**Background**

A company that leases equipment to restaurants and canteens needs an indoor food delivery robot. It carries loaded dishes on open trays from the kitchen to the tables, and empties back. Guests and waiters lift the dishes off themselves. The lessor's own technicians look after the machines at the customers' premises. About 200 are needed a year. This is a mid-priced product: purchase cost matters, but so does the cost of a service visit.

**Goals**

- Three trays, each for 10 kg, 30 kg in all. Each takes a 250 mm dinner plate, with at least 190 mm of free height above it.
- Travel at 1 m/s on level floors, and stop from that speed within 0.7 m, fully loaded.
- Work an 8 hour shift on one charge, at an average of 50 W from a 24 V supply, and recharge overnight, at a dock or by plug.
- A touch screen for choosing tables and confirming deliveries.
- Battery and drives can be changed on site with hand tools, leaving the trays in place.

**Constraints**

- Aisles are 800 mm wide, and the robot must turn round in them. No more than 580 mm across and 1.1 m high.
- No dishes lower than 300 mm above the floor.
- No more than 35 kg empty, so that two people can lift it.
- Ramps up to 5 degrees, and sills up to 10 mm.
- It must stop before a step down.
- A hand may lean with 50 N on the rim of either upper tray, or on the screen.
- A steady push at the top tray of one fifth of the robot's weight, from any side, must not overturn it.
- Half a litre of spilled soup must stay in the tray, and none may reach the electrics. Surfaces are wiped daily with detergent.
- An emergency stop within reach of a standing person must work whatever the software does.

The designer's answer:

**What the floor and the dishes ask**

I take 31 kg for the empty robot, so 61 kg laden. On a 5 degree ramp with a rolling coefficient of 0.02 it needs 61 × 9.81 × (0.087 + 0.02) = 64 N, and 95 N while it gains 0.5 m/s each second. The other hard cases are a stop from 1 m/s with 30 kg stacked high, the 10 mm sill, and the push at the top tray.

**Turning inside its own outline**

The robot must turn in an 800 mm aisle, so I want a round base that spins about its middle. With the driven wheels at the rear and castors in front, the turning centre sits behind the middle and the front sweeps outside the outline. I put the two driven wheels on the centre line and castors at front and rear. The drum is 520 mm across, and 523 mm over the charging strips at the back.

For the rack, a single mast at the rear leaves the sides open, but three trays of 10 kg centred 225 mm in front of it put 66 N m into its foot. Two uprights over the axles carry centred trays with no such moment. The cost is that the lower two trays are unloaded from front or rear, through an opening 390 mm wide.

**Keeping the driven wheels on the floor**

Six wheels on a rigid base bridge a sill and lift the driven pair. Springs over the driven wheels fit one load only: a force of 210 N is about a third of the laden weight but 69 % of the empty weight, and would leave the four castors 94 N. So each driven wheel shares a rocker with a front castor, and the rear castors are fixed to the frame. The load then divides by geometry. With the castor trailing, its contact is 56 mm ahead of the pivot and the axle 72 mm behind, so the tyre gets 56/128 = 44 % of the pivot's load plus the motor's own weight. I estimate 35 % of the laden weight on the tyres.

A 10 mm sill under a driven wheel tilts the rocker by 10/128, or 4.5 degrees, and the body by 1 degree the other way. The rubber buffers allow 6 degrees.

The pivot's place also decides when the rack nods forward in a stop. It is 72 mm ahead of the axles. Dishes alone, taken at the tray floors' mean height of 627 mm, would tip about it at 9.81 × 72/512 = 1.4 m/s². The battery lies 119 mm behind the axles and helps; I estimate 2 m/s² for the whole body. I therefore brake at 1.3 m/s².

The rockers are milled from 6061, 30 mm thick, and turn in plain bushes on the ground 16 mm ends of one C45 shaft. It runs from side to side and keeps the two pivot posts square.

**Drive and energy**

The ramp needs 64 × 0.0825/2 = 2.6 N m at each wheel, and 3.9 N m while accelerating. A 6.5 inch hub servo motor gives 4 N m rated and 12 N m peak, and turns at 116 rpm at 1 m/s. A geared motor would lie across the drum; the hub motor leaves 278 mm free between the axle ends.

The bought pack holds 25.2 V × 17.4 Ah = 438 Wh. Computer, display and its board, scanner and camera take about 28 W, which leaves some 22 W of the 50 W for driving, small sensors and losses.

**A stack of plates in a drum**

The chassis is four laser-cut aluminium levels on turned steel posts and two milled pivot posts. The bottom plate is 5 mm thick. The castor plate is 8 mm, for full M8 threads. The scanner plate is 3 mm and shuts computer, power board and controller off from the wheels. The deck is 6 mm and steadies the uprights. At 200 a year, cut plates need no tooling, and most changes are a new cutting file.

The uprights are 20 × 40 mm aluminium profiles, bolted to the scanner plate and again to the deck. Each tray lies on a folded pan of 2 mm 5052, the middle one with a 3 mm plate in between. With 100 N at mid-span the pan sees 9.8 N m, and about 35 MPa where its flanges are drilled. A 50 N hand 215 mm behind the middle gives 10.8 N m; each upright takes half of it through two M4 bolts 20 mm apart, 270 N a bolt.

**Shells that can be wiped**

Drum, trays and upright covers are ABS, formed from heated sheet and trimmed. Injection moulds for shells half a metre across would not pay at this volume. Forming asks for draft, rounded edges and one open side, so the trays are hollow underneath. The skirt is split into halves that pull off to front and rear. Screen housing, rear panel and stop button pod have bosses, wells or grooves in small sizes; they are printed in nylon powder and painted.

Each tray is a closed dish. The middle one's lip runs on inside the uprights, and the top one has a dam behind the screen housing. The smallest, on top, holds about 1.1 litres bare on the level. Rubber seals round the uprights and a sponge strip under the lowest tray are meant to keep liquid out of the drum.

On a ramp or in a stop a 10 mm rim holds back only about 0.1 litre. The silicone mats are therefore dishes too, with a rim 28.5 mm above their floor. The worst case is a stop on the way down a slope of 2 degrees, up to which the controller still brakes at 1.3 m/s²: the soup settles at a slope of 0.035 + 1.3/9.8 = 0.168. In a bare mat half a litre then lies in a wedge 160 mm long, 27 mm deep at the rim and 233 mm wide on average: 160 × 27/2 × 233 = 0.5 litre. On the way down the 5 degree ramp the controller brakes at 0.65 m/s², and the soup stands 26 mm deep. In a stop on the level it stands 23 mm deep, and at rest on the ramp 19 mm. The top mat's front rim is straight and passes behind the stop button's pod. The mats are pressed in two plain moulds and lift out for washing.

**Seeing and stopping**

A bought laser scanner looks out through a slot between skirt and cover, over about 200 degrees. Six sonars catch what lies off its plane. A depth camera under the screen housing checks the floor to 1.2 m ahead of the axles. At 1 m/s, 0.2 s of reaction and 1/(2 × 1.3) = 0.385 m of braking leave the front castors' swivels 0.46 m short of an edge. Four floor sensors back it up, with the speed held to 0.3 m/s if the camera reports nothing.

The stop button has two contacts, and each drops its own relay. The controller has the drives brake at once; then one channel cuts the gate supplies after 0.9 s and the other the drive rail after 1.1 s, whatever the software does.

**Leads, assembly and service**

Motor leads leave the hollow axles in slack loops. Three leads climb to the screen housing in covered grooves of the uprights. The base is built first on a stand, open above and below. Then come boards, drum cover and the trays, level by level. What wears goes in last: wheels from the sides, clamped by two screws through holes in the bottom plate; drivers as a drawer from the front; the battery through the opening behind the rear panel.

**Check against the brief**

- Payload: met on static strength, at 35 MPa in the pan and 80 MPa in the scanner plate, against yield points of about 193 and 276 MPa. Fatigue at the scanner plate's holes is to be tested over sills.
- Plates and free height: met. The top mat has 259 mm between its front and rear rims; the tightest gap is 218 mm, and 190 mm over the middle mat's rim, where the dishes go in and out. Nothing is left there for sag and tolerance, so it is to be measured laden, and the top tray raised if it falls short.
- Speed: just met on paper, as the motors' 700 degrees a second give 700/360 × π × 0.165 = 1.01 m/s. Whether they hold it laden on a nearly empty battery is to be tested; if not, a faster winding is needed.
- Stopping: 0.59 m by calculation, to be tested for nodding and for grip on wet tiles. With the power lost, only a braking resistor acts, and I expect about 0.7 m.
- Ramp: torque met. Grip needs a friction of about 0.31 at steady speed; to be tested on wet tiles.
- Sill: met in geometry, by half a degree. Not shown in grip: from rest a driven tyre needs a friction of √(82.5² − 72.5²)/72.5 = 0.54 at the edge. The front castors, met square on, ask for more. Each resists with √(37.5² − 27.5²)/27.5 = 0.93 of its load, which is about that of a driven tyre, so the tyres need a friction of about 0.9 and may slip even on a dry floor. A faster approach, larger castors or a grippier tread is to be worked out and tested.
- Size: met, 523 mm across and 985 mm high, and the edge listed below must stay within 580 mm across; turning on the spot it sweeps about 532 mm. Lowest dishes: met, at 368 mm.
- Mass: 31.3 kg is an estimate, to be weighed. The changes listed below may bring it to 31.3 + 3.7 = 35 kg, which is the limit and leaves nothing in hand; a plate under the top tray, about 0.7 kg, or a larger battery would have to be saved elsewhere.
- Shift: 438/50 = 8.8 h if the 50 W holds; with the coils of the brakes listed below it may average 438/8 = 55 W at most; to be tested. A pack aged below 400/438 = 91 % of its capacity no longer lasts the shift at 50 W, so a larger one, or when to change it, is to be settled. Overnight charge: met by plug, 4.4 h at 4 A plus the final taper. The robot has strips and a receiver for a dock, but the dock itself is still to be designed.
- Touch screen: met, 7 inch, centred 920 mm up.
- Hand on rim or screen: met on strength at the screen, with 59 MPa in its steel bracket against a yield point of 235 MPa. Not shown at the top tray's rim: there the hand bears 115 mm beyond the pan on 2.5 mm ABS, whose stress and sag are to be worked out; it may need a plate like the middle tray's. Missed on stability: an empty robot can tip at under 40 N against the screen.
- Spill: volume met on the level and on a 5 degree ramp. In a stop the soup settles about 1.5 mm below the rim of a bare mat, but dishes standing in it raise it and its first wave runs higher; both are to be tested. If it runs over, the robot must brake more gently; the 0.7 m allow 1 m/s². Seals, splashes at the screen housing's open air slots and speaker grille, and detergent on the ABS are to be tested.
- Step down: to be tested.
- Emergency stop: reach met, about 980 mm up. Missed without the software: if that fails to brake, the robot can run on for 1.1 s before the resistor acts, and needs about 1.8 m from full speed; both channels are to be tested on every robot.
- Push at the top tray: missed. The effective support reaches only 110 to 130 mm from the middle, against a push 870 mm up, so it tips at 12 to 15 % of its weight. Reaching 20 % on the wheels alone needs a drum over 600 mm. I keep the narrower one for the aisles.
- Service: met for battery and drives, but for the drives the robot must be raised, as skirts and wheel clamps are screwed from below. The boards above the scanner plate need the lowest tray slid up.
- Cost: not costed; parts, assembly and a service visit are to be priced before release.

Three more weak spots remain. There is no friction brake, so a switched-off robot creeps on a ramp and must not be parked there. An empty robot pushed from behind at the top nods onto its buffers at roughly 30 N, which the feet of point 1 below must catch as well. There is no sprung bumper; a knock shows only in the motion sensor and the motor current.

**To do next**

None of this is in the model that follows, and all of it holds up release. Together it may add 3.7 kg.

1. Anti-tip feet under the bottom plate's rim, against the push and the hand on the screen. They must reach beyond 0.2 × 870 = 174 mm by as much as the laden robot's weight moves outward while it leans onto them; whether the plate's 246 mm is enough, with sill and ramp cleared, is to be worked out and tested.
2. The stop button must cut gate supplies and drive rail at once, without timers, and drop the brakes of point 3 in place of the resistor; an empty robot is to be tested for nodding. The resistor would not slow a laden robot on the ramp: its 76 N at 1 m/s falls to 38 N at 0.5 m/s, against a pull of 61 × 9.81 × (0.087 − 0.02) = 40 N.
3. Hub motors with spring-applied brakes inside, as only 2 mm is free between hub and rocker, to stop the laden robot within 0.7 m and hold it on a ramp without power. A supplier is to be found, and torque, timing and a release for pushing a dead robot are to be worked out; the coils draw on the 50 W.
4. A pressure-sensitive edge round the drum, clear of the charging strips, which trips the stop circuit. From 1 m/s the robot still runs on far beyond the edge's give, so the force on a person is to be measured.

design.py (build123d, millimetres) builds the pieces and their assembly, and ends with product, the parts list, where each made piece names the folder of its shop programs. Its other words: bodies: what moves as one, the first standing still; joins: how the copies of a body hold; joints: a tree, each at 0 in the pose drawn; stops: copies that meet at the end of a range; rolls: how it runs on the floor; cables: drawn only; order: each copy with the way it comes from, and how far; show: about six seconds of the product at work; along: threaded on before the wire is fixed; carries: the load of its use; yearly: how many are made in a year; spec: the ratings, loads, sizes and flows of such a product; drives: what moves each axis; tools: tool points with their payload. Part 1 of 4:

FILE: design.py
"""Three-tray restaurant delivery robot. The front is -y, its left side is +x."""
import functools
import math

from build123d import *

# ---- Drum
WALL = 2.5  # formed ABS shells
TRIM_GAP = 0.3  # a trimmed edge stands clear of its neighbour
DRUM_R, SKIRT_FOOT_R = 260, 254
SKIRT_Z, SKIRT_TOP, SKIRT_EDGE = 25, 255, 8
SKIRT_H = SKIRT_TOP - SKIRT_Z
SKIRT_LEAN = (DRUM_R - SKIRT_FOOT_R) / SKIRT_H
SLOT_Z, SLOT_FULL_Y, SLOT_END_Y = 241, -115, -70  # scanner slot: its sill, and the ramps at its ends
SONAR_ANGLES, SONAR_Z, SONAR_PITCH, SONAR_D = (-63, -21, 21, 63), 177, 18, 10
REAR_SONAR_ANGLES, DOCK_EYE_Z = (150, 210), 62
VENT_Z, VENT_L, VENT_W = 165, 100, 14
FILTER_L, FILTER_W, FILTER_T = 110, 26, 3
FLOOR_OPEN_R, SKIRT_SCREW_R, SKIRT_TABS = 245, 232, (10, 66, 114, 170, 190, 246, 294, 350)
LAP_Z, LAP_L, LAP_W, LAP_T, LAP_RISE = 140, 180, 26, 2, 0.35  # the skirt parts through the vents, over a lap strip that bridges its curve
TAB_R, TAB_ROOT_R = 10, 5  # screw tabs of skirt and cover
COVER_Z, COVER_TOP, COVER_TOP_R, SHOULDER_R = 257, 313, 257, 32
COVER_OPEN_R, COVER_SCREW_R, COVER_TABS = 220, 212, (35, 145, 215, 325)

# ---- Trays
RACK_R, RIM_EDGE, FLOOR_EDGE, DRAFT = 225, 5, 3, 3
LOW_Z, LOW_R, LOW_H, LOW_DEEP, LOW_FLOOR_R = COVER_TOP, 226, 73, 18, 190
MID_Z, TOP_Z, TRAY_H, TRAY_DEEP, TRAY_FLOOR_R = 616, 856, 30, 10, 202
FRONT_Y, FRONT_CORNER, FRONT_WALL_T, POCKET_CORNER = -180, 24, 24, 12  # flat front of the top tray
SWEEP_FOOT_Y, SWEEP_TOP_Y, SWEEP_Z, SWEEP_FOOT_R, SWEEP_TOP_R = -120, -158, 963, 75, 24  # its rim sweeps up to the header
FLOORS = (LOW_Z + LOW_H - LOW_DEEP, MID_Z + TRAY_H - TRAY_DEEP, TOP_Z + TRAY_H - TRAY_DEEP)
TRAY_SCREWS = [(x, y) for x in (-140, 140) for y in (-86, 86)]
MAT_R, MAT_T, MAT_H, MAT_WALL = 186, 1.5, 30, 2.5  # the mats' rims hold half a litre in a stop on the way down a ramp
TOP_MAT_Y = -78  # the top mat's front passes behind the stop button's pod
LIP_X, LIP_CORNER, DAM_Y = 190, 60, -122  # the dishes' lips run on inside the uprights and behind the header, so that each holds a litre
TRAY_PLATE_T, TRAY_PLATE_R, TRAY_PLATE_W, TRAY_PLATE_WINDOW = 3, 198, 372, (240, 140)  # under the middle tray, whose rim is notched
TRAY_SEAL_W, TRAY_SEAL_T, TRAY_SEAL_GAP, CORE_SEAL_T, CORE_SEAL_LAP = 5, 2, 1.3, 1.5, 0.5  # they keep spills out of the drum
ALU_T, BEND_R = 2, 2  # folded aluminium
CARRIER_W, CARRIER_H, CARRIER_NOTCH, CARRIER_SCREW_DROP = 200, 17.5, 7, 11.5
CARRIER_HOLE_D, CARRIER_HOLE_PITCH, CARRIER_PLAY = 80, 100, 0.1
CARRIER_TOPS = (FLOORS[0] - WALL, FLOORS[1] - WALL - TRAY_PLATE_T, FLOORS[2] - WALL)

# ---- Uprights
CORE_X, CORE_T, CORE_W, CORE_TOP, CORE_CORNER = 197, 20, 40, 872, 1.5  # 20 x 40 profile, slot 6; CORE_X is its inner face
GROOVE = [(10, 3.1), (8.2, 3.1), (8.2, 5.5), (6.6, 5.5), (3.5, 2.4)]  # half a groove, from the middle of its 20 mm cell
CORE_VOID = [(8.2, 2.7), (6.2, 2.7), (2.4, 6.5)]  # a quarter of the middle void
GROOVE_Y, LIP_T, CORE_PORT, CORE_TAP = 10, 1.8, 4.2, 16
CORE_BOLT_HOLE, CORE_BOLT_SINK, CORE_BOLT_SEAT = 4.2, 7.5, GROOVE[-1][0]  # cross holes that set the carriers' heights, sunk to the groove's floor
CORE_PLAY, CORE_HOLE_R = 0.5, 2  # where it passes deck and lowest tray
GROOVE_COVER = [(10, 3.05), (8.2, 3.05), (8.2, 3.5), (7.4, 2.9), (7.4, 2.4), (9.2, 2.4)]  # half the strip that shuts a lead in its groove
GROOVE_COVER_Z, GROOVE_COVER_L, GROOVE_LEAD_Y = 300, 550, 16
UPRIGHT_R, UPRIGHT_WALL, UPRIGHT_EDGE = 223, 2, 4.5
UPRIGHT_FOOT_W, UPRIGHT_W, UPRIGHT_KNEE_Z, UPRIGHT_KNEE_R = 120, 52, 598, 200  # both alike and over the axles
UPRIGHT_Z = LOW_Z + LOW_H + CORE_SEAL_T
GRIP_L, GRIP_W, GRIP_T, GRIP_ZS = 70, 12, 3.85, (430, 580, 810)  # pads between core and cover
LINER_T, LINER_GAP, LINER_SCREW_IN, LINER_PILOT = 2, 1, 16, 3.1
LINER_SLOT_L, LINER_SLOT_W = 170, 22  # the black core shows here
UPPER_LINER_Z = MID_Z + TRAY_H + TRIM_GAP
LOWER_LINER_H, UPPER_LINER_H = CARRIER_TOPS[1] - CARRIER_H - LINER_GAP - UPRIGHT_Z, TOP_Z - LINER_GAP - UPPER_LINER_Z
FOOT_T, FOOT_L, FOOT_W, FOOT_H, FOOT_SCREW_Z = 3, 48, 80, 32, 22
FOOT_SCREWS = [(x, y) for x in (-38, -21) for y in (-28, 28)]  # from the core's face

# ---- Header
HEAD_W, HEAD_TOP, HEAD_CORNER, HEAD_FOOT_CORNER, HEAD_EDGE, HEAD_PLAY = 200, 985, 14, 3, 2, 1
HEAD_H = HEAD_TOP - TOP_Z
HEAD_Y, FACE_DEEP, BACK_DEEP = FRONT_Y, 12, 27
HEAD_BACK_Y = HEAD_Y + FACE_DEEP + BACK_DEEP
NOTCH_R, NOTCH_GAP = 3.5, 2  # corners of the trays' notches and their room beside an upright
SCREEN_UP, LIT_W, LIT_H = 64, 154, 86  # the screen's lit area, and its middle above the header's foot
LCD_W, LCD_H, LCD_T, GASKET_T = 165, 100, 6, 1
BOSS_D, PILOT_D, PILOT_DEEP = 8, 2.3, 8.3  # for 2.9 tapping screws
LCD_SCREWS = [(x, SCREEN_UP + y) for x in (-89, 89) for y in (-40, 40)]
CASE_SCREWS = [(-91, 9), (91, 9), (-88, 120), (88, 120)]
LCD_PLATE_W, LCD_PLATE_H, LCD_PLATE_WINDOW = 190, 94, (130, 54)
TABLET_AT, TABLET_SIZE, TABLET_HOLES = (28, 68), (100, 60), (92, 52)  # display board
AMP_AT, AMP_SIZE, AMP_HOLES = (-56, 36), (36, 20), 28
SPEAKER_AT, SPEAKER_HOLES, SPEAKER_FLANGE = (-56, 80), 33, 0.8
BOARD_BOSS_H, SPEAKER_BOSS_H, BOARD_BOSS_D, GRILLE_D, GRILLE_PITCH = 8, 5, 6, 3, 4.5
INLET_X, INLET_L, INLET_COUNT = 61, 20, 10  # cooling slots in its underside, on each side of the camera
OUTLET_UP, OUTLET_L, OUTLET_COUNT = 114, 14, 34  # cooling slots high in its back
BRIDGE_T, BRIDGE_W, BRIDGE_UP, BRIDGE_CORNER, BRIDGE_SCREWS = 2, 196, 66, 6, (-84, -28, 28, 84)  # header bracket
HEAD_SCREWS = [(x, up) for x in (-84, 84) for up in (38, 58)]
BRIDGE_L, BRIDGE_Z = -CARRIER_W / 2 - HEAD_BACK_Y, FLOORS[2] - WALL - BRIDGE_T
HEAD_NOTCH_Y = HEAD_BACK_Y + BRIDGE_T + BEND_R
HARNESS_D = 4.5
PLUG_HOLE, PLUG_L, HEAD_PLUGS = (13, 7), 15, [(50, 8), (-60, 8), (70, 8)]  # keyed sockets for harness, stop lead and camera lead, under the top tray
# The depth camera looks forward and down out of a niche in the header's underside, and sees the floor from 0.5 to 1.6 m ahead of the axles
CAMERA, CAMERA_AT, CAMERA_TILT, CAMERA_HOLES, CAMERA_TAP = (68, 17, 11), (10.5, -10.5), 40, 60, 5  # its face, up from the foot and forward from the seam
NICHE_W, NICHE_WALL, NICHE_HIGH, NICHE_WINDOW = 68, 2, 7, (50, 11)

# ---- Stop button's pod on the header's back, out of sight from the front
POD_R, POD_WALL, POD_EDGE, POD_FOOT, POD_PLAY = 32, 3, 4, 31, 2
STOP_OUT, STOP_UP, STOP_TILT, STOP_HOLE = 37, 83, 20, 22.3  # ISO 13850: the head stands free, 980 above the floor
STOP_KEY_W, STOP_KEY_OVER = 3.2, 24.1  # IEC 60947-5-1: the notch that takes the twist of the release
POD_FLOOR_T, POD_LEDGE, POD_FLOOR_PLAY = 2, 1.2, 0.3  # the pod is open underneath until the contact block is wired; its floor then slides into a groove
POD_SCREWS, POD_BOSS_L = [(x, up) for x in (-26, 26) for up in (40, 80)], 12
POD_LEAD_AT, POD_LEAD_HOLE = (-8, 37), 6

# ---- Chassis
PLATE_Z, PLATE_T, PLATE_R = SKIRT_Z + WALL, 5, 246
PLATE_TOP = PLATE_Z + PLATE_T
PLATE_BREAK = 0.4  # hands and leads meet the bottom plate's rim, wells and access holes
WHEEL_WELL_X, WHEEL_WELL_L, WELL_CORNER, FRONT_WELL_D, REAR_WELL_D, PLATE_CORNER = 175, 156, 8, 148, 140, 4
CASTOR_X, CASTOR_Y, REAR_CASTOR_X, REAR_CASTOR_Y = 95, 152, 108, 143
CASTOR_PLATE_Y, CASTOR_PLATE_R, CASTOR_PLATE_T, CASTOR_PLATE_NOTCH = 28, 234, 8, (170, 92)
PILLARS = [(182, 106), (0, 208), (-182, 106)]  # those of the rear; the outer two stand at the front as well
HATCH_POSTS = [(86, 192), (-86, 192)]  # battery and computer slide out between these
PILLAR_AF, PILLAR_TAP, STUD_L, STUD_RELIEF = 10, 18, 16, (4.6, 2)
SHELF_T, SHELF_W, SHELF_FLANGE, SHELF_SCREW_DROP, SHELF_TAP, SHELF_LEG = 3, 276, 28, 18, 12, (22, -212)  # the drivers' shelf is a drawer; its leg passes the floor sensor
SCAN_PLATE_Z, SCAN_PLATE_T, SCAN_PLATE_R = 216, 3, 248
SCAN_PLATE_TOP = SCAN_PLATE_Z + SCAN_PLATE_T
DECK_T, DECK_R, DECK_HOLE_D = 6, 224, 210
DRIVER_HOLE, CLAMP_ACCESS = 10, 14  # for a straight driver: over the screws of boards and computer, and under those of the axles' clamps
DECK_TOP = COVER_TOP - WALL
BUSHINGS, BUSHING_HOLE = {"right driver": (-104, -102), "left driver": (32, -102), "floor": (165, -70), "panel": (-100, 95), "battery": (100, 95)}, 20
CORE_L = CORE_TOP - SCAN_PLATE_TOP

# ---- Castor: 75 mm wheel, plate 77 x 67
CASTOR_D = 75  # wheel diameter
CASTOR_W = 25  # tread width
CASTOR_H = 100  # total height, floor to plate top
CASTOR_PL = 77  # plate length
CASTOR_PW = 67  # plate width
CASTOR_PT = 2.5  # plate thickness
CASTOR_HX = 61.5  # bolt holes apart, along the plate's length
CASTOR_HY = 51.5  # bolt holes apart, along its width
CASTOR_HOLE = 8.2  # bolt hole
CASTOR_OFF = 24  # axle behind the swivel axis
CASTOR_HUB = 32  # hub length, between the fork's legs
CASTOR_AXLE = 8  # axle bolt
CASTOR_T = 2.5  # fork sheet thickness
CASTOR_RACE = 50  # diameter of the swivel bearing
CASTOR_RH = 9  # height of the swivel bearing
CASTOR_PLATE_TOP = CASTOR_H + CASTOR_PLATE_T
SPACER_L, STANDOFF_L, DECK_POST_L = CASTOR_H - PLATE_TOP, SCAN_PLATE_Z - CASTOR_PLATE_TOP, DECK_TOP - DECK_T - SCAN_PLATE_TOP
SHELF_TOP = SCAN_PLATE_Z - SPACER_L + SHELF_T
SHELF_POST_L = SHELF_TOP - SHELF_T - PLATE_TOP

# ---- Suspension
# Each drive wheel shares a rocker with a front castor, and the rear castors are fixed. The body stands on these and on the pivot, which lies so far forward
# that, with 30 kg on the trays, they stay down in a stop of up to 2 m/s2. The tyres keep 35 % of the laden weight, and 40 % of the empty one.
TRACK, WHEEL_D, TYRE_W, SWING = 410, 165, 45, 6  # a 10 mm sill under the drive wheels takes 5.6 degrees
AXLE_Z = WHEEL_D / 2
PIVOT_Y, PIVOT_Z, PIVOT_D, PIVOT_FIT, SHAFT_D, LEAD_IN = -72, 115, 16, 15.97, 20, 0.5
ROCKER_X, ROCKER_T, KEEL_R, NOSE_T, NOSE_W, NOSE_ROOT_Y, KEEL_Y, KEEL_Z, BROW_Y, TAIL_Y = 155, 30, 17, 22, 56, -106, -30, 56, -52, 70
SADDLE_FRONT, SADDLE_REAR, SADDLE_STEP, ROCKER_CORNER, ROCKER_FILLET = -32, 24, 7, 3, 7
ARM_W, ARM_END, ARM_SCREW_PITCH, ARM_CORNER = 86, 38, 32, 8
BUSH_D, BUSH_L, BUSH_FLANGE, BUSH_FLANGE_T, BUSH_PRESS, END_PLAY = 18, 12, 24, 1, 0.08, 0.2
POST_T, POST_W, POST_FRONT, SET_SCREW_L = 20, 50, 18, 10
POST_RELIEF, POST_RELIEF_H, POST_RELIEF_R = 16, 58, 7  # the front castor swings past its foot
POST_FOOT_YS, POST_HEAD_YS = (6, 24), (-8, 22)  # its screws, from the pivot
SHELF_Y, SHELF_SCREW_Z = PIVOT_Y - POST_FRONT, SHELF_TOP - SHELF_SCREW_DROP
POST_X, POST_L = ROCKER_X - ROCKER_T / 2 - BUSH_FLANGE_T - END_PLAY / 2 - POST_T / 2, SCAN_PLATE_Z - PLATE_TOP
SHIM_D, SHIM_T, CLIP_GROOVE, CLIP_SLOT, CLIP_T, CLIP_EDGE = 22, 1, 15.2, 1.1, 1, 2.5  # DIN 988 and DIN 471, 16
SHOULDER_X, SHIM_X = POST_X - POST_T / 2, ROCKER_X + ROCKER_T / 2 + BUSH_FLANGE_T + END_PLAY / 2
SHAFT_END = SHIM_X + SHIM_T + CLIP_SLOT + CLIP_EDGE
CAP_W, CAP_T, CAP_GAP, CAP_SCREW_Y = 46, 12, 0.5, 15.5
BUFFER_Y = 52  # two rubber feet end each rocker's swing
BUFFER_D = 25  # diameter at the product
BUFFER_D2 = 21  # diameter at the floor
BUFFER_H = 12  # height
BUFFER_HOLE = 5.3  # hole for the screw
BUFFER_SINK = 11  # recess for the screw's head
BUFFER_SEAT = 3.4  # from the product to the face under the screw's head
BUFFER_WASHER = 12.6  # washer's outside diameter

# ---- Hub motor, 6.5 inch, along its axle from the middle of the tyre, outboard positive
RIM_D, RIM_HALF, FLANGE_D, FLANGE_T, HUB_BOSS_D, HUB_END, HUB_SCREW_R = 140, 19, 146, 4, 52, 33, 66
AXLE_END, AXLE_NECK, AXLE_D, AXLE_AF, AXLE_BORE, JOURNAL_D = -66, -35, 16, 14, 9, 17
STATOR_D, STATOR_HALF, AIR_GAP = 112, 15, 0.5

# ---- Electrics
BATTERY, BATTERY_Y, BATTERY_PLUG_Y, BATTERY_PLUG_L = (150, 120, 75), 119, 38, 8
CRADLE_T, CRADLE_L, CRADLE_FOOT, CRADLE_PLAY, CRADLE_ROOM = 1.5, 120, 15, 0.5, 1  # a tunnel over the pack
CRADLE_W, CRADLE_H = BATTERY[1] + 2 * (CRADLE_PLAY + CRADLE_T), BATTERY[2] + CRADLE_ROOM + CRADLE_T
CRADLE_SCREWS = [(x, y) for x in (-71, 71) for y in (-40, 40)]
END_STOP_W, END_STOP_H, BATTERY_PAD, BATTERY_PAD_FITTED, BATTERY_PAD_DROP = 90, 48, (80, 36, 3), 2, 26
BAR_W, BAR_L, BAR_T, BAR_TOE, BAR_TAB_H, BAR_SCREW_UP = 28, 101, 2, 7, 19, 10  # the bar stands in a slot of the castor plate, and one screw draws it against the pack
BATTERY_BACK, CRADLE_TOP, END_STOP_Y = BATTERY_Y + BATTERY[0] / 2, CASTOR_PLATE_TOP + CRADLE_H, BATTERY[0] / 2 + BATTERY_PAD_FITTED + CRADLE_T
PCB_T, PCB_CORNER, PCB_HOLE, PCB_HOLE_IN, PCB_LIFT = 1.6, 3, 3.2, 5, 8
POWER_SIZE, POWER_AT = (190, 116), (-25, -15)  # on the scanner plate, which shuts it off from the wheels
POWER_PROPS = [(5, 42), (-45, 8)]  # two more standoffs take the push on its sockets
DRIVER_SIZE, DRIVER_AT = (130, 90), [(68, -143), (-68, -143)]
CONTROL_SIZE, CONTROL_AT = (116, 70), (113, 0)  # it lies along y
POWER_PLUGS = {"battery": (75, -31), "left drive": (-43, -33), "right drive": (-58, -33), "left loop": (-49, -50), "right loop": (-66, -50), "stop": (-88, 22),
               "panel": (68, 34), "computer": (-3, 34), "controller": (-26, 35), "release": (-48, -16)}
DRIVER_PLUGS = {"supply": (-36, 33), "phases": (12, 33), "loop": (-59, 18), "feedback": (-14, -34), "bus in": (33, -34), "bus out": (15, -34)}
CONTROL_PLUGS = {"supply": (-22, 29), "computer": (18, 25), "bus": (-22, -29), "sonars": (-2, -29), "header": (22, -29),
                 "front floor": (-51, 0), "rear floor": (51, -9), "rear sonars": (51, 9)}
SCANNER_Y, SCANNER_D, SCANNER_BASE_H, SCANNER_H, SCANNER_HOLES, BEAM_UP = -155, 76, 19, 41, 40, 31
SCANNER_FOOT, SCANNER_FOOT_HOLES, SCANNER_PLAY = (112, 60), 96, 1  # it comes up through the scanner plate, on a foot
FLOOR_EYE_R, FLOOR_EYE_ANGLES, FLOOR_EYE_Z, FLOOR_EYE_D, FLOOR_EYE_L, FLOOR_NUT_H = 230, (55, 0, -55, 180), 22, 12, 45, 4  # drop sensors
COMPUTER, COMPUTER_Y, COMPUTER_HOLES, COMPUTER_EAR_T = (130, 100, 42), 142, (144, 70), 2
PANEL_Z, PANEL_W, PANEL_H, PANEL_CORNER, PANEL_LAP, WINDOW_R = 157, 172, 142, 12, 16, 6  # the rear panel is the hatch for battery and fuse
PANEL_SCREWS = [(a, PANEL_Z + z) for a in (162, 198) for z in (-45, 45)]
WELL_Y, WELL_Z, WELL_W, WELL_H, WELL_T = 250, 168, 92, 40, 4
PAD_Y, PAD_T, PAD_W, PAD_H, PAD_Z = 260, 8, 92, 36, 122
STRIP_L, STRIP_W, STRIP_T, STRIP_HOLES, STRIP_PITCH, STUD_NUT_H = 76, 12, 3, 60, 18, 2.4
STRIP_SCREWS = [(x * STRIP_HOLES / 2, PAD_Z + z * STRIP_PITCH / 2) for z in (-1, 1) for x in (-1, 1)]
SWITCH_X, RELEASE_X, SOCKET_X, SWITCH_HOLE, SWITCH_RECESS, SOCKET_HOLE = 0, 29, -26, 20, 26, 12.2
FIN_X, FIN_H, FIN_PLUG_Y, FIN_END, FIN_PLUG_ZS = -52, 36, 220, 12, (WELL_Z - 7, WELL_Z + 7)  # carries the sockets of the panel's loom and of the brake release

# ---- Cable fixings
SADDLE_W, SADDLE_H, SADDLE_L, SADDLE_WALL, SADDLE_HOLE = 15, 27, 5, 1.5, 4.8  # wire saddles in the scanner plate: x, y, and the lead's heading from y
HUNG_SADDLES = {"left motor": (68, -60, 0), "right motor": (-68, -60, 0), "right floor": (-135, -28, 90), "middle floor": (25, -28, 90), "both floor": (135, -28, 90),
                "panel": (-100, 140, 0), "battery": (100, 135, 0)}
TOP_SADDLES = {"scanner": (56, -83, 90), "camera": (160, 70, 90), "sonars": (196, -85, 0), "rear sonars": (140, 125, 0)}
P_CLIP_D, P_CLIP_W, P_CLIP_T, P_CLIP_BEND, P_CLIP_GAP, P_CLIP_HOLE, P_CLIP_HX, P_CLIP_END = 3, 10, 1.2, 1, 0.2, 4.4, 9.5, 14.5
TONGUE_CLIP_YS, REAR_CLIP_AT = (-185, -120, -55), (38, 222)  # P-clips: between the front castors, and under the castor plate
CLIP_W, CLIP_H, CLIP_L, CLIP_WALL = 11, 6.6, 10, 1  # bonded to the skirts and the top tray
RIM_RUN_R, RIM_CLIP_ANGLE, TRAY_CLIP_AT = 213, 78, (122, -110)
TIE_W, TIE_T, TIE_HEAD, TIE_ZS, LOOM_TIE_Z = 2.5, 1, (3.6, 5, 4.7), (115, 175), 158  # round the pillars

CLEAR = {3: 3.4, 4: 4.5, 5: 5.5, 6: 6.6, 8: 9, 12: 12.5}  # clearance holes
CLINCH = {3: (4.2, 6.3, 1.5), 4: (5.4, 7.9, 2)}  # self-clinching nuts: hole, body, height
SINK_D, WASHER_T = 6.72, 0.8  # ISO 10642 M3, ISO 7089 M4
GLUE_GAP = 0.06
UP, DOWN = (Align.CENTER, Align.CENTER, Align.MIN), (Align.CENTER, Align.CENTER, Align.MAX)


def tan(degrees):
    return math.tan(math.radians(degrees))


def polar(r, degrees):
    """A point of the plan, at an angle from the front toward the left."""
    return r * math.sin(math.radians(degrees)), -r * math.cos(math.radians(degrees))


def both_ends(points):
    return [*points, *[(-x, -y) for x, y in points]]


def grid(at, pitch):
    return [(at[0] + i * pitch[0] / 2, at[1] + j * pitch[1] / 2) for i in (-1, 1) for j in (-1, 1)]


def board_holes(size, at=(0, 0)):
    return grid(at, [v - 2 * PCB_HOLE_IN for v in size])


def on_skirt(angle, z, out=0):
    """A place on the skirt's outside: z along its normal, y up."""
    lean = math.degrees(math.atan(SKIRT_LEAN))
    return Rot(0, 0, angle) * Pos(0, -SKIRT_FOOT_R - (z - SKIRT_Z) * SKIRT_LEAN, z) * Rot(90 + lean, 0, 0) * Pos(0, 0, out)


CASTORS = [(s * x, y) for s in (-1, 1) for x, y in ((CASTOR_X, -CASTOR_Y), (REAR_CASTOR_X, REAR_CASTOR_Y))]
CASTOR_SCREWS = [p for at in CASTORS for p in grid(at, (CASTOR_HY, CASTOR_HX))]
FRONT_PILLARS, STANDOFF_AT = [(x, -y) for x, y in PILLARS[::2]], PILLARS[::2] + HATCH_POSTS
POST_FEET, POST_HEADS = ([(s * POST_X, PIVOT_Y + y) for y in ys for s in (1, -1)] for ys in (POST_FOOT_YS, POST_HEAD_YS))
BASE_SCREWS = [*POST_FEET, *PILLARS, *FRONT_PILLARS, SHELF_LEG]
DECK_POSTS, TOP_SCREWS = STANDOFF_AT + POST_HEADS[:2], FRONT_PILLARS + POST_HEADS[2:]
CLAMP_SCREWS = both_ends([(ROCKER_X, s * CAP_SCREW_Y) for s in (-1, 1)])
BUFFERS = [(ROCKER_X, BUFFER_Y), (-ROCKER_X, BUFFER_Y)]
CORE_SCREWS = grid((0, 0), (2 * CORE_X + CORE_T, 2 * GROOVE_Y))
POWER_TAPS = board_holes(POWER_SIZE, POWER_AT) + [(POWER_AT[0] + x, POWER_AT[1] + y) for x, y in POWER_PROPS]
SHELF_TAPS = [p for at in DRIVER_AT for p in board_holes(DRIVER_SIZE, at)]
CONTROL_TAPS, COMPUTER_SCREWS = board_holes(CONTROL_SIZE[::-1], CONTROL_AT), grid((0, COMPUTER_Y), COMPUTER_HOLES)
SCANNER_FOOT_SCREWS = [(s * SCANNER_FOOT_HOLES / 2, SCANNER_Y) for s in (1, -1)]
CRADLE_TAPS = [(x, BATTERY_Y + y) for x, y in CRADLE_SCREWS]
TONGUE_TAPS, REAR_CLIP_TAP = [(P_CLIP_HX, y) for y in TONGUE_CLIP_YS], (REAR_CLIP_AT[0], REAR_CLIP_AT[1] - P_CLIP_HX)
CARRIER_DRIVER_HOLES = [(-x, y) for x, y in POWER_TAPS[:4] + CONTROL_TAPS]
FLOOR_EYES = [polar(FLOOR_EYE_R, a) for a in FLOOR_EYE_ANGLES]


def outline(points, plane=Plane.XY):
    """A polygon; a third number rounds that corner."""
    with BuildSketch() as sketch:
        Polygon(*[p[:2] for p in points], align=None)
        for p in points:
            if len(p) > 2:
                fillet(sketch.vertices().sort_by_distance((p[0], p[1], 0))[0], p[2])
    face = sketch.face()
    return plane * (face if face.normal_at().Z > 0 else -face)


def tabbed_opening(r, screw_r, angles):
    """A round opening that leaves a tab for each screw."""
    with BuildSketch() as sketch:
        Circle(r)
        with Locations(*[Location(polar(screw_r + TAB_R, a), a + 90) for a in angles]):
            SlotOverall(4 * TAB_R, 2 * TAB_R, mode=Mode.SUBTRACT)
        fillet([v for v in sketch.vertices() if abs(math.hypot(v.X, v.Y) - r) < 0.01 and v.Y**2 > 0.01], TAB_ROOT_R)
    return sketch.sketch


def flat_fronted(r, front, corner):
    with BuildSketch() as sketch:
        Circle(r)
        with Locations((0, front)):
            Rectangle(3 * r, 2 * r, align=(Align.CENTER, Align.MAX), mode=Mode.SUBTRACT)
        fillet([v for v in sketch.vertices() if abs(v.Y - front) < 0.01], corner)
    return sketch.sketch


def channel(width, height, t, r, plane):
    """Section of a folded U: its back lies on the plane's x axis, its legs point to +y."""
    w = width / 2
    return outline([(-w, height), (-w, 0, r + t), (w, 0, r + t), (w, height), (w - t, height), (w - t, t, r), (t - w, t, r), (t - w, height)], plane)


# ================================================================ Formed shells
# Each *_form gives the outside of a shell; with a wall it gives the room inside, run on past the open edge.

def skirt_form(wall=0, past=0):
    with BuildPart() as form:
        revolve(outline([(0, wall), (SKIRT_FOOT_R - wall + wall * SKIRT_LEAN, wall, SKIRT_EDGE - wall),
                         (DRUM_R - wall + past * SKIRT_LEAN, SKIRT_H + past), (0, SKIRT_H + past)], Plane.XZ), Axis.Z)
    return form.part


def whole_skirt():
    down = Pos(0, 0, -SKIRT_Z)
    with BuildPart() as skirt:
        add(skirt_form())
        add(skirt_form(WALL, 5), mode=Mode.SUBTRACT)
        extrude(tabbed_opening(FLOOR_OPEN_R, SKIRT_SCREW_R, SKIRT_TABS), 2 * WALL, both=True, mode=Mode.SUBTRACT)
        with Locations(*[polar(SKIRT_SCREW_R, a) for a in SKIRT_TABS]):
            Cylinder(CLEAR[4] / 2, 4 * WALL, mode=Mode.SUBTRACT)
        sill = SLOT_Z - SKIRT_Z
        slot = outline([(-2 * DRUM_R, sill), (SLOT_FULL_Y, sill), (SLOT_END_Y, SKIRT_H), (SLOT_END_Y, SKIRT_H + 5), (-2 * DRUM_R, SKIRT_H + 5)], Plane.YZ)
        extrude(slot, DRUM_R + 5, both=True, mode=Mode.SUBTRACT)
        with BuildSketch(Plane.YZ):  # side vents
            with Locations((0, VENT_Z - SKIRT_Z)):
                SlotOverall(VENT_L, VENT_W, rotation=90)
        extrude(amount=DRUM_R + 5, both=True, mode=Mode.SUBTRACT)
        with BuildSketch(Plane.XZ):  # window of the rear panel
            with Locations((0, PANEL_Z - SKIRT_Z)):
                RectangleRounded(PANEL_W - 2 * PANEL_LAP, PANEL_H - 2 * PANEL_LAP, WINDOW_R)
        extrude(amount=-DRUM_R - 5, mode=Mode.SUBTRACT)
        with Locations(*[down * on_skirt(a, SONAR_Z) for a in SONAR_ANGLES + REAR_SONAR_ANGLES]):
            with GridLocations(0, SONAR_PITCH, 1, 2):
                Cylinder(SONAR_D / 2, 4 * WALL, mode=Mode.SUBTRACT)
        with Locations(down * on_skirt(180, DOCK_EYE_Z)):
            Cylinder(SONAR_D / 2, 4 * WALL, mode=Mode.SUBTRACT)
        with Locations(*[down * on_skirt(a, z) for a, z in PANEL_SCREWS]):
            Cylinder(CLEAR[4] / 2, 4 * WALL, mode=Mode.SUBTRACT)
    return skirt.part


def skirt_half(side):
    with BuildPart() as half:
        add(whole_skirt())
        split(bisect_by=Plane((0, side * TRIM_GAP, 0), z_dir=(0, side, 0)))
    return half.part


def make_front_skirt():
    return skirt_half(-1)


def make_rear_skirt():
    return skirt_half(1)


def make_lap_strip():
    """Cemented inside the front skirt; the rear skirt slides over its free half."""
    with BuildPart() as strip:
        with BuildSketch():
            RectangleRounded(LAP_W, LAP_L, 4)
            with Locations((0, VENT_Z - LAP_Z)):
                SlotOverall(VENT_L, VENT_W, rotation=90, mode=Mode.SUBTRACT)
        extrude(amount=LAP_T)
    return strip.part


def cover_form(wall=0, past=0):
    h = COVER_TOP - COVER_Z
    lean = (DRUM_R - COVER_TOP_R) / h
    with BuildPart() as form:
        revolve(outline([(0, -past), (DRUM_R - wall + past * lean, -past), (COVER_TOP_R - wall + wall * lean, h - wall, SHOULDER_R - wall), (0, h - wall)], Plane.XZ), Axis.Z)
    return form.part


def make_drum_cover():
    top = Pos(0, 0, COVER_TOP - COVER_Z)
    with BuildPart() as cover:
        add(cover_form())
        add(cover_form(WALL, 5), mode=Mode.SUBTRACT)
        extrude(top * tabbed_opening(COVER_OPEN_R, COVER_SCREW_R, COVER_TABS), 2 * WALL, both=True, mode=Mode.SUBTRACT)
        with Locations(*[top * Pos(*polar(COVER_SCREW_R, a)) for a in COVER_TABS]):
            Cylinder(CLEAR[4] / 2, 4 * WALL, mode=Mode.SUBTRACT)
    return cover.part


def low_tray_form(wall=0, past=0):
    r, floor_r, top, floor, lean = LOW_R - wall, LOW_FLOOR_R + wall, LOW_H - wall, LOW_H - LOW_DEEP - wall, tan(DRAFT)
    with BuildPart() as form:
        revolve(outline([(0, -past), (r + past * lean, -past), (r - top * lean, top, RIM_EDGE - wall), (floor_r + (LOW_DEEP - wall) * lean, top, RIM_EDGE - wall),
                         (floor_r - wall * lean, floor, FLOOR_EDGE + wall), (0, floor)], Plane.XZ), Axis.Z)
    return form.part


def core_holes():
    with BuildSketch() as sketch:
        with GridLocations(2 * CORE_X + CORE_T, 0, 2, 1):
            RectangleRounded(CORE_T + 2 * CORE_PLAY, CORE_W + 2 * CORE_PLAY, CORE_HOLE_R)
    return sketch.sketch


def make_low_tray():
    with BuildPart() as tray:
        add(low_tray_form(past=-TRAY_SEAL_GAP))
        add(low_tray_form(WALL, 5), mode=Mode.SUBTRACT)
        extrude(core_holes(), LOW_H + 1, mode=Mode.SUBTRACT)
        with Locations(*[(x, y, LOW_H - LOW_DEEP) for x, y in TRAY_SCREWS]):
            CounterSinkHole(CLEAR[3] / 2, SINK_D / 2, 2 * WALL, 90)
    return tray.part


def upright_notches():
    with BuildSketch() as sketch:
        with GridLocations(2 * (CORE_X - CORE_PLAY + UPRIGHT_W / 2), 0, 2, 1):
            RectangleRounded(UPRIGHT_W, UPRIGHT_W + 2 * NOTCH_GAP, NOTCH_R)
    return sketch.sketch


def middle_tray_form(wall=0, past=0):
    top, floor, shrink = TRAY_H - wall, TRAY_H - TRAY_DEEP - wall, wall - wall * tan(DRAFT)
    with BuildPart() as form:
        with BuildSketch(Plane.XY.offset(-past)):
            Circle(RACK_R - wall + past * tan(DRAFT))
        extrude(amount=top + past, taper=DRAFT)
        with BuildSketch(Plane.XY.offset(floor)) as dish:
            Circle(TRAY_FLOOR_R + shrink)
            Rectangle(2 * (LIP_X + shrink), 2 * RACK_R, mode=Mode.INTERSECT)
            fillet(dish.vertices(), LIP_CORNER + shrink)
        extrude(amount=TRAY_H, taper=-DRAFT, mode=Mode.SUBTRACT)
        fillet([e for e in form.edges() if e.bounding_box().min.Z > top - 0.01], RIM_EDGE - wall)
        fillet([e for e in form.edges() if abs(e.bounding_box().max.Z - floor) < 0.01], FLOOR_EDGE + wall)
    return form.part


def make_middle_tray():
    with BuildPart() as tray:
        add(middle_tray_form())
        add(middle_tray_form(WALL, 5), mode=Mode.SUBTRACT)
        extrude(upright_notches(), TRAY_H + 1, mode=Mode.SUBTRACT)
        with Locations(*[(x, y, TRAY_H - TRAY_DEEP) for x, y in TRAY_SCREWS]):
            CounterSinkHole(CLEAR[3] / 2, SINK_D / 2, 2 * WALL, 90)
    return tray.part


def dam_form(wall):
    """A ledge as high as the rim closes the dish behind the header's notch."""
    foot, floor, top, back = DAM_Y - wall + wall * tan(DRAFT), TRAY_H - TRAY_DEEP - wall, TRAY_H - wall, FRONT_Y + FRONT_WALL_T / 2
    section = [(back, floor - 1), (foot + TRAY_DEEP, floor - 1), (foot + TRAY_DEEP, floor), (foot, floor, FLOOR_EDGE + wall), (foot - TRAY_DEEP * tan(DRAFT), top, RIM_EDGE - wall), (back, top)]
    with BuildPart() as form:
        extrude(outline(section, Plane.YZ), RACK_R, both=True)
        Cylinder(TRAY_FLOOR_R + TRAY_DEEP, TRAY_H, align=UP, mode=Mode.INTERSECT)
    return form.part


def top_tray_form(wall=0, past=0):
    floor, crest = TRAY_H - TRAY_DEEP - wall, SWEEP_Z - TOP_Z
    grow, shrink = past * tan(DRAFT) - wall, wall - wall * tan(DRAFT)
    with BuildPart() as form:
        extrude(Pos(0, 0, -past) * flat_fronted(RACK_R + grow, FRONT_Y - grow, FRONT_CORNER + grow), crest + past + 10, taper=DRAFT)
        with BuildSketch(Plane.YZ):  # the air above the sweeping rim
            add(outline([(DRUM_R, TRAY_H), (SWEEP_FOOT_Y, TRAY_H, SWEEP_FOOT_R), (SWEEP_TOP_Y, crest, SWEEP_TOP_R), (-DRUM_R, crest), (-DRUM_R, 2 * crest), (DRUM_R, 2 * crest)]))
            if wall:
                offset(amount=wall, kind=Kind.INTERSECTION)
        extrude(amount=DRUM_R, both=True, mode=Mode.SUBTRACT)
        pocket = flat_fronted(TRAY_FLOOR_R + shrink, FRONT_Y + FRONT_WALL_T - shrink, POCKET_CORNER + shrink)
        extrude(Pos(0, 0, floor) * pocket, crest, taper=-DRAFT, mode=Mode.SUBTRACT)
        fillet([e for e in form.edges() if e.bounding_box().min.Z > TRAY_H - wall - 1], RIM_EDGE - wall)
        fillet([e for e in form.edges() if abs(e.bounding_box().max.Z - floor) < 0.01], FLOOR_EDGE + wall)
        add(dam_form(wall))
    return form.part


def make_top_tray():
    with BuildPart() as tray:
        add(top_tray_form())
        add(top_tray_form(WALL, 5), mode=Mode.SUBTRACT)
        with Locations((0, HEAD_NOTCH_Y, 0)):  # the header stands in this notch
            Box(HEAD_W + 2 * HEAD_PLAY, HEAD_W, 3 * HEAD_H, align=(Align.CENTER, Align.MAX, Align.CENTER), mode=Mode.SUBTRACT)
        with Locations(*[(x, y, TRAY_H - TRAY_DEEP) for x, y in TRAY_SCREWS]):
            CounterSinkHole(CLEAR[3] / 2, SINK_D / 2, 2 * WALL, 90)
    return tray.part


def upright_outline(inset=0, past=0):
    """The upright seen from the side, in y and z from its foot."""
    foot, neck, knee, top = UPRIGHT_FOOT_W / 2, UPRIGHT_W / 2, UPRIGHT_KNEE_Z - UPRIGHT_Z, TOP_Z - UPRIGHT_Z
    half = [(foot - inset + past * (foot - neck) / knee, -past), (neck - inset, knee, UPRIGHT_KNEE_R + inset), (neck - inset, top + past)]
    return outline([*half, *[(-p[0], *p[1:]) for p in half[::-1]]])


def upright_form(wall=0, past=0):
    """From the plane of the core's inner face outward, along x."""
    with BuildPart() as form:
        extrude(Plane.YZ.offset(-past) * upright_outline(wall - past * tan(DRAFT), past + 5), UPRIGHT_R - CORE_X + past + 5, taper=DRAFT)
        with Locations((-CORE_X, 0, -past)):
            Cylinder(UPRIGHT_R - wall, TOP_Z - UPRIGHT_Z + 2 * past, align=UP, mode=Mode.INTERSECT)
        fillet([e for e in form.edges() if e.bounding_box().min.X > 1 and e.bounding_box().size.Z > 1], UPRIGHT_EDGE - wall)
    return form.part


def make_upright_cover():
    with BuildPart() as cover:
        add(upright_form())
        add(upright_form(UPRIGHT_WALL, 5), mode=Mode.SUBTRACT)
        with Locations((TRIM_GAP, 0, TRIM_GAP)):  # trim
            Box(UPRIGHT_R - CORE_X, 2 * UPRIGHT_FOOT_W, TOP_Z - UPRIGHT_Z - 2 * TRIM_GAP, align=(Align.MIN, Align.CENTER, Align.MIN), mode=Mode.INTERSECT)
    return cover.part


def liner_screws(high):
    return [(0, LINER_SCREW_IN), (0, high - LINER_SCREW_IN)]


def make_lower_liner():
    with BuildPart() as liner:
        with BuildSketch():
            add(upright_outline())
            Rectangle(2 * UPRIGHT_FOOT_W, 2 * LOWER_LINER_H, mode=Mode.INTERSECT)
            with Locations((0, LOWER_LINER_H / 2)):
                SlotOverall(LINER_SLOT_L, LINER_SLOT_W, rotation=90, mode=Mode.SUBTRACT)
            with Locations(*liner_screws(LOWER_LINER_H)):
                Circle(CLEAR[4] / 2, mode=Mode.SUBTRACT)
        extrude(amount=LINER_T)
    return liner.part


def make_upper_liner():
    with BuildPart() as liner:
        with BuildSketch():
            Rectangle(UPRIGHT_W, UPPER_LINER_H, align=(Align.CENTER, Align.MIN))
            with Locations(*liner_screws(UPPER_LINER_H)):
                Circle(CLEAR[4] / 2, mode=Mode.SUBTRACT)
        extrude(amount=LINER_T)
    return liner.part


def make_tray_mat():
    with BuildPart() as mat:
        revolve(outline([(0, 0), (MAT_R, 0), (MAT_R, MAT_H), (MAT_R - MAT_WALL, MAT_H), (MAT_R - MAT_WALL, MAT_T, FLOOR_EDGE), (0, MAT_T)], Plane.XZ), Axis.Z)
    return mat.part


def make_top_mat():
    with BuildPart() as mat:
        extrude(flat_fronted(MAT_R, TOP_MAT_Y, POCKET_CORNER), MAT_H)
        extrude(Pos(0, 0, MAT_T) * flat_fronted(MAT_R - MAT_WALL, TOP_MAT_Y + MAT_WALL, POCKET_CORNER - MAT_WALL), MAT_H, mode=Mode.SUBTRACT)
        fillet([e for e in mat.edges() if abs(e.bounding_box().max.Z - MAT_T) < 0.01], FLOOR_EDGE)
    return mat.part


def make_tray_plate():
    with BuildPart() as plate:
        with BuildSketch():
            Circle(TRAY_PLATE_R)
            Rectangle(TRAY_PLATE_W, 2 * RACK_R, mode=Mode.INTERSECT)
            RectangleRounded(*TRAY_PLATE_WINDOW, 20, mode=Mode.SUBTRACT)
            with Locations(*TRAY_SCREWS):
                Circle(CLEAR[3] / 2, mode=Mode.SUBTRACT)
        extrude(amount=TRAY_PLATE_T)
    return plate.part


def make_tray_seal():
    """The lowest tray's edge presses it to two thirds."""
    return ring(2 * LOW_R - WALL - TRAY_SEAL_W, 2 * LOW_R - WALL + TRAY_SEAL_W, TRAY_SEAL_T)


def make_core_seal():
    """The upright's footprint, about the core's axis. It hugs the core, and two tongues plug the grooves behind the liner's slot."""
    middle, groove = CORE_X + CORE_T / 2, [*GROOVE, *[(u, -v) for u, v in GROOVE[::-1]]]
    with BuildPart() as seal:
        with BuildSketch() as sketch:
            with Locations((-middle, 0)):
                Circle(UPRIGHT_R - CORE_SEAL_LAP)
            with Locations((-CORE_T / 2 - LINER_T - CORE_SEAL_LAP, 0)):
                Rectangle(UPRIGHT_W, UPRIGHT_FOOT_W, align=(Align.MIN, Align.CENTER), mode=Mode.INTERSECT)
            fillet(sketch.vertices(), 2)
            RectangleRounded(CORE_T, CORE_W, CORE_CORNER, mode=Mode.SUBTRACT)
            with Locations(*[Location((0, s * GROOVE_Y), 180) for s in (-1, 1)]):
                Polygon(*groove, align=None)
        extrude(amount=CORE_SEAL_T)
    return seal.part


def make_vent_filter():
    with BuildPart() as pad:
        with BuildSketch():
            RectangleRounded(FILTER_W, FILTER_L, 4)
        extrude(amount=FILTER_T)
    return pad.part


# ================================================================ Rack frame

def core_section():
    groove = [*GROOVE, *[(u, -v) for u, v in GROOVE[::-1]]]
    void = [*CORE_VOID, *[(-x, y) for x, y in CORE_VOID[::-1]]]
    with BuildSketch() as sketch:
        RectangleRounded(CORE_T, CORE_W, CORE_CORNER)
        with Locations(*[Location((0, s * GROOVE_Y), a) for s in (-1, 1) for a in (0, 180, s * 90)]):
            Polygon(*groove, align=None, mode=Mode.SUBTRACT)
        Polygon(*both_ends(void), align=None, mode=Mode.SUBTRACT)
        with GridLocations(0, 2 * GROOVE_Y, 1, 2):
            Circle(CORE_PORT / 2, mode=Mode.SUBTRACT)
    return sketch.sketch


LINERS = [(UPRIGHT_Z, LOWER_LINER_H), (UPPER_LINER_Z, UPPER_LINER_H)]
# Places on a core, (y, height above the floor), from the foot up
FOOT_BOLTS = [(y, DECK_TOP + FOOT_SCREW_Z) for y in (-GROOVE_Y, GROOVE_Y)]
CARRIER_BOLTS = [(y, z - CARRIER_SCREW_DROP) for z in CARRIER_TOPS for y in (-GROOVE_Y, GROOVE_Y)]
LINER_HOLES = [(y, z + up) for z, high in LINERS for y, up in liner_screws(high)]


def make_upright_core():
    with BuildPart() as core:
        extrude(core_section(), CORE_L)
        with GridLocations(0, 2 * GROOVE_Y, 1, 2):
            Cylinder(5 / 2, CORE_TAP, align=UP, mode=Mode.SUBTRACT)  # M5
        with Locations(*[Location((CORE_T / 2, y, z - SCAN_PLATE_TOP), (0, 90, 0)) for y, z in FOOT_BOLTS + CARRIER_BOLTS]):
            CounterBoreHole(CORE_BOLT_HOLE / 2, CORE_BOLT_SINK / 2, CORE_T / 2 - CORE_BOLT_SEAT, CORE_T)
        with Locations(*[Location((-CORE_T / 2, y, z - SCAN_PLATE_TOP), (0, -90, 0)) for y, z in LINER_HOLES]):
            Hole(LINER_PILOT / 2, 2 * LIP_T)  # for 3.9 tapping screws
    return core.part


def make_foot_bracket():
    """The origin lies under the face that bears on the core."""
    t = FOOT_T
    with BuildPart() as bracket:
        extrude(outline([(-FOOT_L, 0), (0, 0, 2 * t), (0, FOOT_H), (-t, FOOT_H), (-t, t, t), (-FOOT_L, t)], Plane.XZ), FOOT_W / 2, both=True)
        with Locations(*FOOT_SCREWS):
            Hole(CLEAR[6] / 2)
        with Locations(*[Location((0, y, FOOT_SCREW_Z), (0, 90, 0)) for y in (-GROOVE_Y, GROOVE_Y)]):
            Hole(CLINCH[4][0] / 2)
    return bracket.part


def make_tray_carrier():
    """A shallow pan, drawn on its back with the flanges up."""
    with BuildPart() as carrier:
        extrude(channel(CARRIER_W, CARRIER_H, ALU_T, BEND_R, Plane.YZ), CORE_X - CARRIER_NOTCH, both=True)
        extrude(channel(2 * (CORE_X - CARRIER_PLAY), CARRIER_H, ALU_T, BEND_R, Plane.XZ), CARRIER_W / 2 - CARRIER_NOTCH, both=True)
        with GridLocations(CARRIER_HOLE_PITCH, 0, 3, 1):
            Hole(CARRIER_HOLE_D / 2)
        with Locations(*CARRIER_DRIVER_HOLES):
            Hole(DRIVER_HOLE / 2)
        with Locations(*TRAY_SCREWS):
            Hole(CLINCH[3][0] / 2)
        with Locations(*[Location((0, y, CARRIER_SCREW_DROP), (0, 90, 0)) for y in (-GROOVE_Y, GROOVE_Y)]):
            Cylinder(CLINCH[4][0] / 2, 3 * CORE_X, mode=Mode.SUBTRACT)
        with Locations(*[Location((x, 0, CARRIER_SCREW_DROP), (90, 0, 0)) for x in BRIDGE_SCREWS]):
            Cylinder(CLEAR[4] / 2, 2 * CARRIER_W, mode=Mode.SUBTRACT)
    return carrier.part


def make_header_bracket():
    """A Z: its rear flange hangs on the carrier, its front flange stands behind the header."""
    l, t, r, top = BRIDGE_L / 2, BRIDGE_T, BEND_R, TOP_Z + BRIDGE_UP - BRIDGE_Z
    section = [(-l, top), (-l, 0, r + t), (l - t, 0, r), (l - t, t - CARRIER_H), (l, t - CARRIER_H), (l, t, r + t), (t - l, t, r), (t - l, top)]
    with BuildPart() as bracket:
        extrude(outline(section, Plane.YZ), BRIDGE_W / 2, both=True)
        with BuildSketch(Plane.XZ):  # room for the stop button's pod
            with Locations((0, TOP_Z + POD_FOOT - POD_PLAY - BRIDGE_Z)):
                RectangleRounded(2 * (POD_R + POD_PLAY), 2 * top, POD_PLAY, align=(Align.CENTER, Align.MIN))
        extrude(amount=BRIDGE_L, mode=Mode.SUBTRACT)
        fillet(bracket.edges().filter_by(Axis.Y).group_by(Axis.Z)[-1], BRIDGE_CORNER)
        with Locations(*[Location((x, -l, TOP_Z + up - BRIDGE_Z), (90, 0, 0)) for x, up in HEAD_SCREWS]):
            Cylinder(CLEAR[4] / 2, 4 * t, mode=Mode.SUBTRACT)
        with Locations(*[Location((x, l, t - CARRIER_SCREW_DROP), (90, 0, 0)) for x in BRIDGE_SCREWS]):
            Cylinder(CLINCH[4][0] / 2, 4 * t, mode=Mode.SUBTRACT)
    return bracket.part


# ================================================================ Header: x to the left, y up from its foot, z forward from the seam

def header_outline(inset=0):
    w, foot, top = HEAD_W / 2 - inset, max(HEAD_FOOT_CORNER - inset, 1), HEAD_CORNER - inset
    return outline([(-w, inset, foot), (w, inset, foot), (w, HEAD_H - inset, top), (-w, HEAD_H - inset, top)])


LCD_BACK = FACE_DEEP - WALL - GASKET_T - LCD_T
BOARD_SEAT, SPEAKER_SEAT = WALL + BOARD_BOSS_H - BACK_DEEP, WALL + SPEAKER_BOSS_H - BACK_DEEP
BOARD_SCREWS = grid(TABLET_AT, TABLET_HOLES) + [(AMP_AT[0] + s * AMP_HOLES / 2, AMP_AT[1]) for s in (-1, 1)]
SPEAKER_SCREWS = grid(SPEAKER_AT, (SPEAKER_HOLES, SPEAKER_HOLES))

INSERT_D, INSERT_L, SPIGOT_H, SPIGOT_T, SPIGOT_PLAY = 5, 6, 2, 1.2, 0.3
CAMERA_SEAT = Pos(0, *CAMERA_AT) * Rot(90 - CAMERA_TILT, 0, 0)
CAMERA_SCREWS = [(s * CAMERA_HOLES / 2, 0) for s in (-1, 1)]


def niche(wall=0):
    """A gable on the header's foot, whose rear slope carries the camera; with a wall, the room under it."""
    ridge, front = (CAMERA_SEAT * Pos(0, NICHE_HIGH + NICHE_WALL - wall, wall)).position, FACE_DEEP - WALL - SPIGOT_PLAY
    eaves = [(0, front - wall / 2)] if wall else [(NICHE_WALL, front), (0, front)]
    with BuildPart() as gable:
        extrude(outline([(0, ridge.Z - ridge.Y / tan(CAMERA_TILT)), (ridge.Y, ridge.Z), *eaves], Plane.YZ), NICHE_W / 2 + NICHE_WALL - wall, both=True)
    return gable.part


def make_header_face():
    inside = FACE_DEEP - WALL
    with BuildPart() as face:
        extrude(header_outline(), FACE_DEEP)
        fillet(face.edges().group_by(Axis.Z)[-1], HEAD_EDGE)
        extrude(header_outline(WALL), inside, mode=Mode.SUBTRACT)
        with BuildSketch(Plane.XY.offset(inside)):  # window, bevelled outward
            with Locations((0, SCREEN_UP)):
                RectangleRounded(LIT_W, LIT_H, 1)
        extrude(amount=WALL, taper=-20, mode=Mode.SUBTRACT)
        with BuildSketch(Plane.XY.offset(inside)):  # fence that locates the display
            with Locations((0, SCREEN_UP)):
                Rectangle(LCD_W + 3.6, LCD_H + 3.6)
                Rectangle(LCD_W + 0.6, LCD_H + 0.6, mode=Mode.SUBTRACT)
        extrude(amount=-LCD_T / 2 - GASKET_T)
        Box(NICHE_W + 2 * (NICHE_WALL + SPIGOT_PLAY), 4 * WALL, inside, align=UP, mode=Mode.SUBTRACT)  # for the camera's niche
        for places, foot in ((LCD_SCREWS, LCD_BACK), (CASE_SCREWS, 0)):
            with Locations(*[(x, y, foot) for x, y in places]):
                Cylinder(BOSS_D / 2, inside - foot, align=UP)
                Cylinder(PILOT_D / 2, PILOT_DEEP, align=UP, mode=Mode.SUBTRACT)
    return face.part


def make_header_back():
    inside = WALL - BACK_DEEP
    with BuildPart() as back:
        extrude(header_outline(), -BACK_DEEP)
        fillet(back.edges().group_by(Axis.Z)[0], HEAD_EDGE)
        extrude(header_outline(WALL), inside, mode=Mode.SUBTRACT)
        with Locations(*[(0, y, -SPIGOT_H) for y in (WALL + SPIGOT_T / 2, HEAD_H - WALL - SPIGOT_T / 2)]):  # tongues that locate the face
            Box(LCD_W - 40, SPIGOT_T + 2 * SPIGOT_PLAY, SPIGOT_H, align=UP)
        with Locations(*[(0, y, 0) for y in (WALL + SPIGOT_PLAY + SPIGOT_T / 2, HEAD_H - WALL - SPIGOT_PLAY - SPIGOT_T / 2)]):
            Box(LCD_W - 40, SPIGOT_T, SPIGOT_H, align=UP)
        with Locations(*[(x, y, inside) for x, y in CASE_SCREWS]):  # screw wells
            Cylinder(BOSS_D / 2 + 1, -inside, align=UP)
        with Locations(*[Location((x, y, -BACK_DEEP), (180, 0, 0)) for x, y in CASE_SCREWS]):
            CounterBoreHole(CLEAR[3] / 2, 3.3, BACK_DEEP - 2, BACK_DEEP)
        for places, high in ((BOARD_SCREWS, BOARD_BOSS_H), (SPEAKER_SCREWS, SPEAKER_BOSS_H)):
            with Locations(*[(x, y, inside + high) for x, y in places]):
                Cylinder(BOARD_BOSS_D / 2, high, align=DOWN)
                Cylinder(PILOT_D / 2, high + 1.3, align=DOWN, mode=Mode.SUBTRACT)
        with Locations(*[(x, y, -BACK_DEEP) for x, y in HEAD_SCREWS]):  # M4 inserts
            Cylinder(INSERT_D / 2 + 2.5, INSERT_L + 4, align=UP)
            Cylinder(INSERT_D / 2, INSERT_L + 2, align=UP, mode=Mode.SUBTRACT)
        with Locations((*SPEAKER_AT, -BACK_DEEP)):  # speaker grille
            holes = [(GRILLE_PITCH * (i + j / 2), GRILLE_PITCH * j * math.sqrt(3) / 2) for i in range(-3, 4) for j in range(-3, 4) if abs(i + j) <= 3]
            with Locations(*holes):
                Cylinder(GRILLE_D / 2, WALL, align=UP, mode=Mode.SUBTRACT)
        with BuildSketch(Plane.XZ):  # air inlet
            with Locations(*[(s * INLET_X, -BACK_DEEP / 2) for s in (-1, 1)]), GridLocations(GRILLE_PITCH, 0, INLET_COUNT, 1):
                SlotOverall(INLET_L, GRILLE_D, rotation=90)
        extrude(amount=-WALL, mode=Mode.SUBTRACT)
        with BuildSketch(Plane.XY.offset(inside)):  # air outlet
            with Locations((0, OUTLET_UP)), GridLocations(GRILLE_PITCH, 0, OUTLET_COUNT, 1):
                SlotOverall(OUTLET_L, GRILLE_D, rotation=90)
        extrude(amount=-WALL, mode=Mode.SUBTRACT)
        with BuildSketch(Plane.XY.offset(inside)):  # sockets, and the pod's screws and lead
            with Locations(*HEAD_PLUGS):
                Rectangle(*PLUG_HOLE)
            with Locations(*POD_SCREWS):
                Circle(CLEAR[3] / 2)
            with Locations(POD_LEAD_AT):
                Circle(POD_LEAD_HOLE / 2)
        extrude(amount=-WALL, mode=Mode.SUBTRACT)
        add(niche())  # for the depth camera
        add(niche(NICHE_WALL), mode=Mode.SUBTRACT)
        with BuildSketch(Plane(CAMERA_SEAT)):
            RectangleRounded(*NICHE_WINDOW, 2)
            with Locations(*CAMERA_SCREWS):
                Circle(CLEAR[3] / 2)
        extrude(amount=NICHE_WALL, mode=Mode.SUBTRACT)
    return back.part


STOP_SEAT = Pos(0, STOP_OUT, STOP_UP) * Rot(-STOP_TILT, 0, 0)


def pod_form(wall=0):
    r = POD_R - wall
    with BuildPart() as form:
        with BuildSketch(Plane(STOP_SEAT).offset(-wall)):
            with Locations((0, -POD_R)):
                SlotCenterToCenter(2 * POD_R, 2 * r, rotation=90)
        extrude(amount=-STOP_UP)
        fillet(form.faces().sort_by(Plane(STOP_SEAT).location.z_axis)[-1].edges(), POD_EDGE - wall)
        with Locations((0, -wall, POD_FOOT - wall)):
            Box(4 * POD_R, 4 * POD_R, HEAD_H, align=(Align.CENTER, Align.MIN, Align.MIN), mode=Mode.INTERSECT)
    return form.part


def pod_floor_outline(play=0):
    r, z = POD_R - POD_WALL + POD_LEDGE + play, POD_FOOT + POD_LEDGE + POD_FLOOR_T / 2
    back = STOP_OUT - (STOP_UP - z) * tan(STOP_TILT) + (POD_R - POD_WALL) / math.cos(math.radians(STOP_TILT)) + POD_LEDGE + play
    with BuildSketch() as sketch:
        with Locations((0, back - 2 * r)):
            SlotOverall(4 * r, 2 * r, rotation=90)
        Rectangle(4 * r, 2 * back, align=(Align.CENTER, Align.MIN), mode=Mode.INTERSECT)
    return sketch.sketch


def make_pod_floor():
    with BuildPart() as floor:
        extrude(pod_floor_outline(), POD_FLOOR_T)
    return floor.part
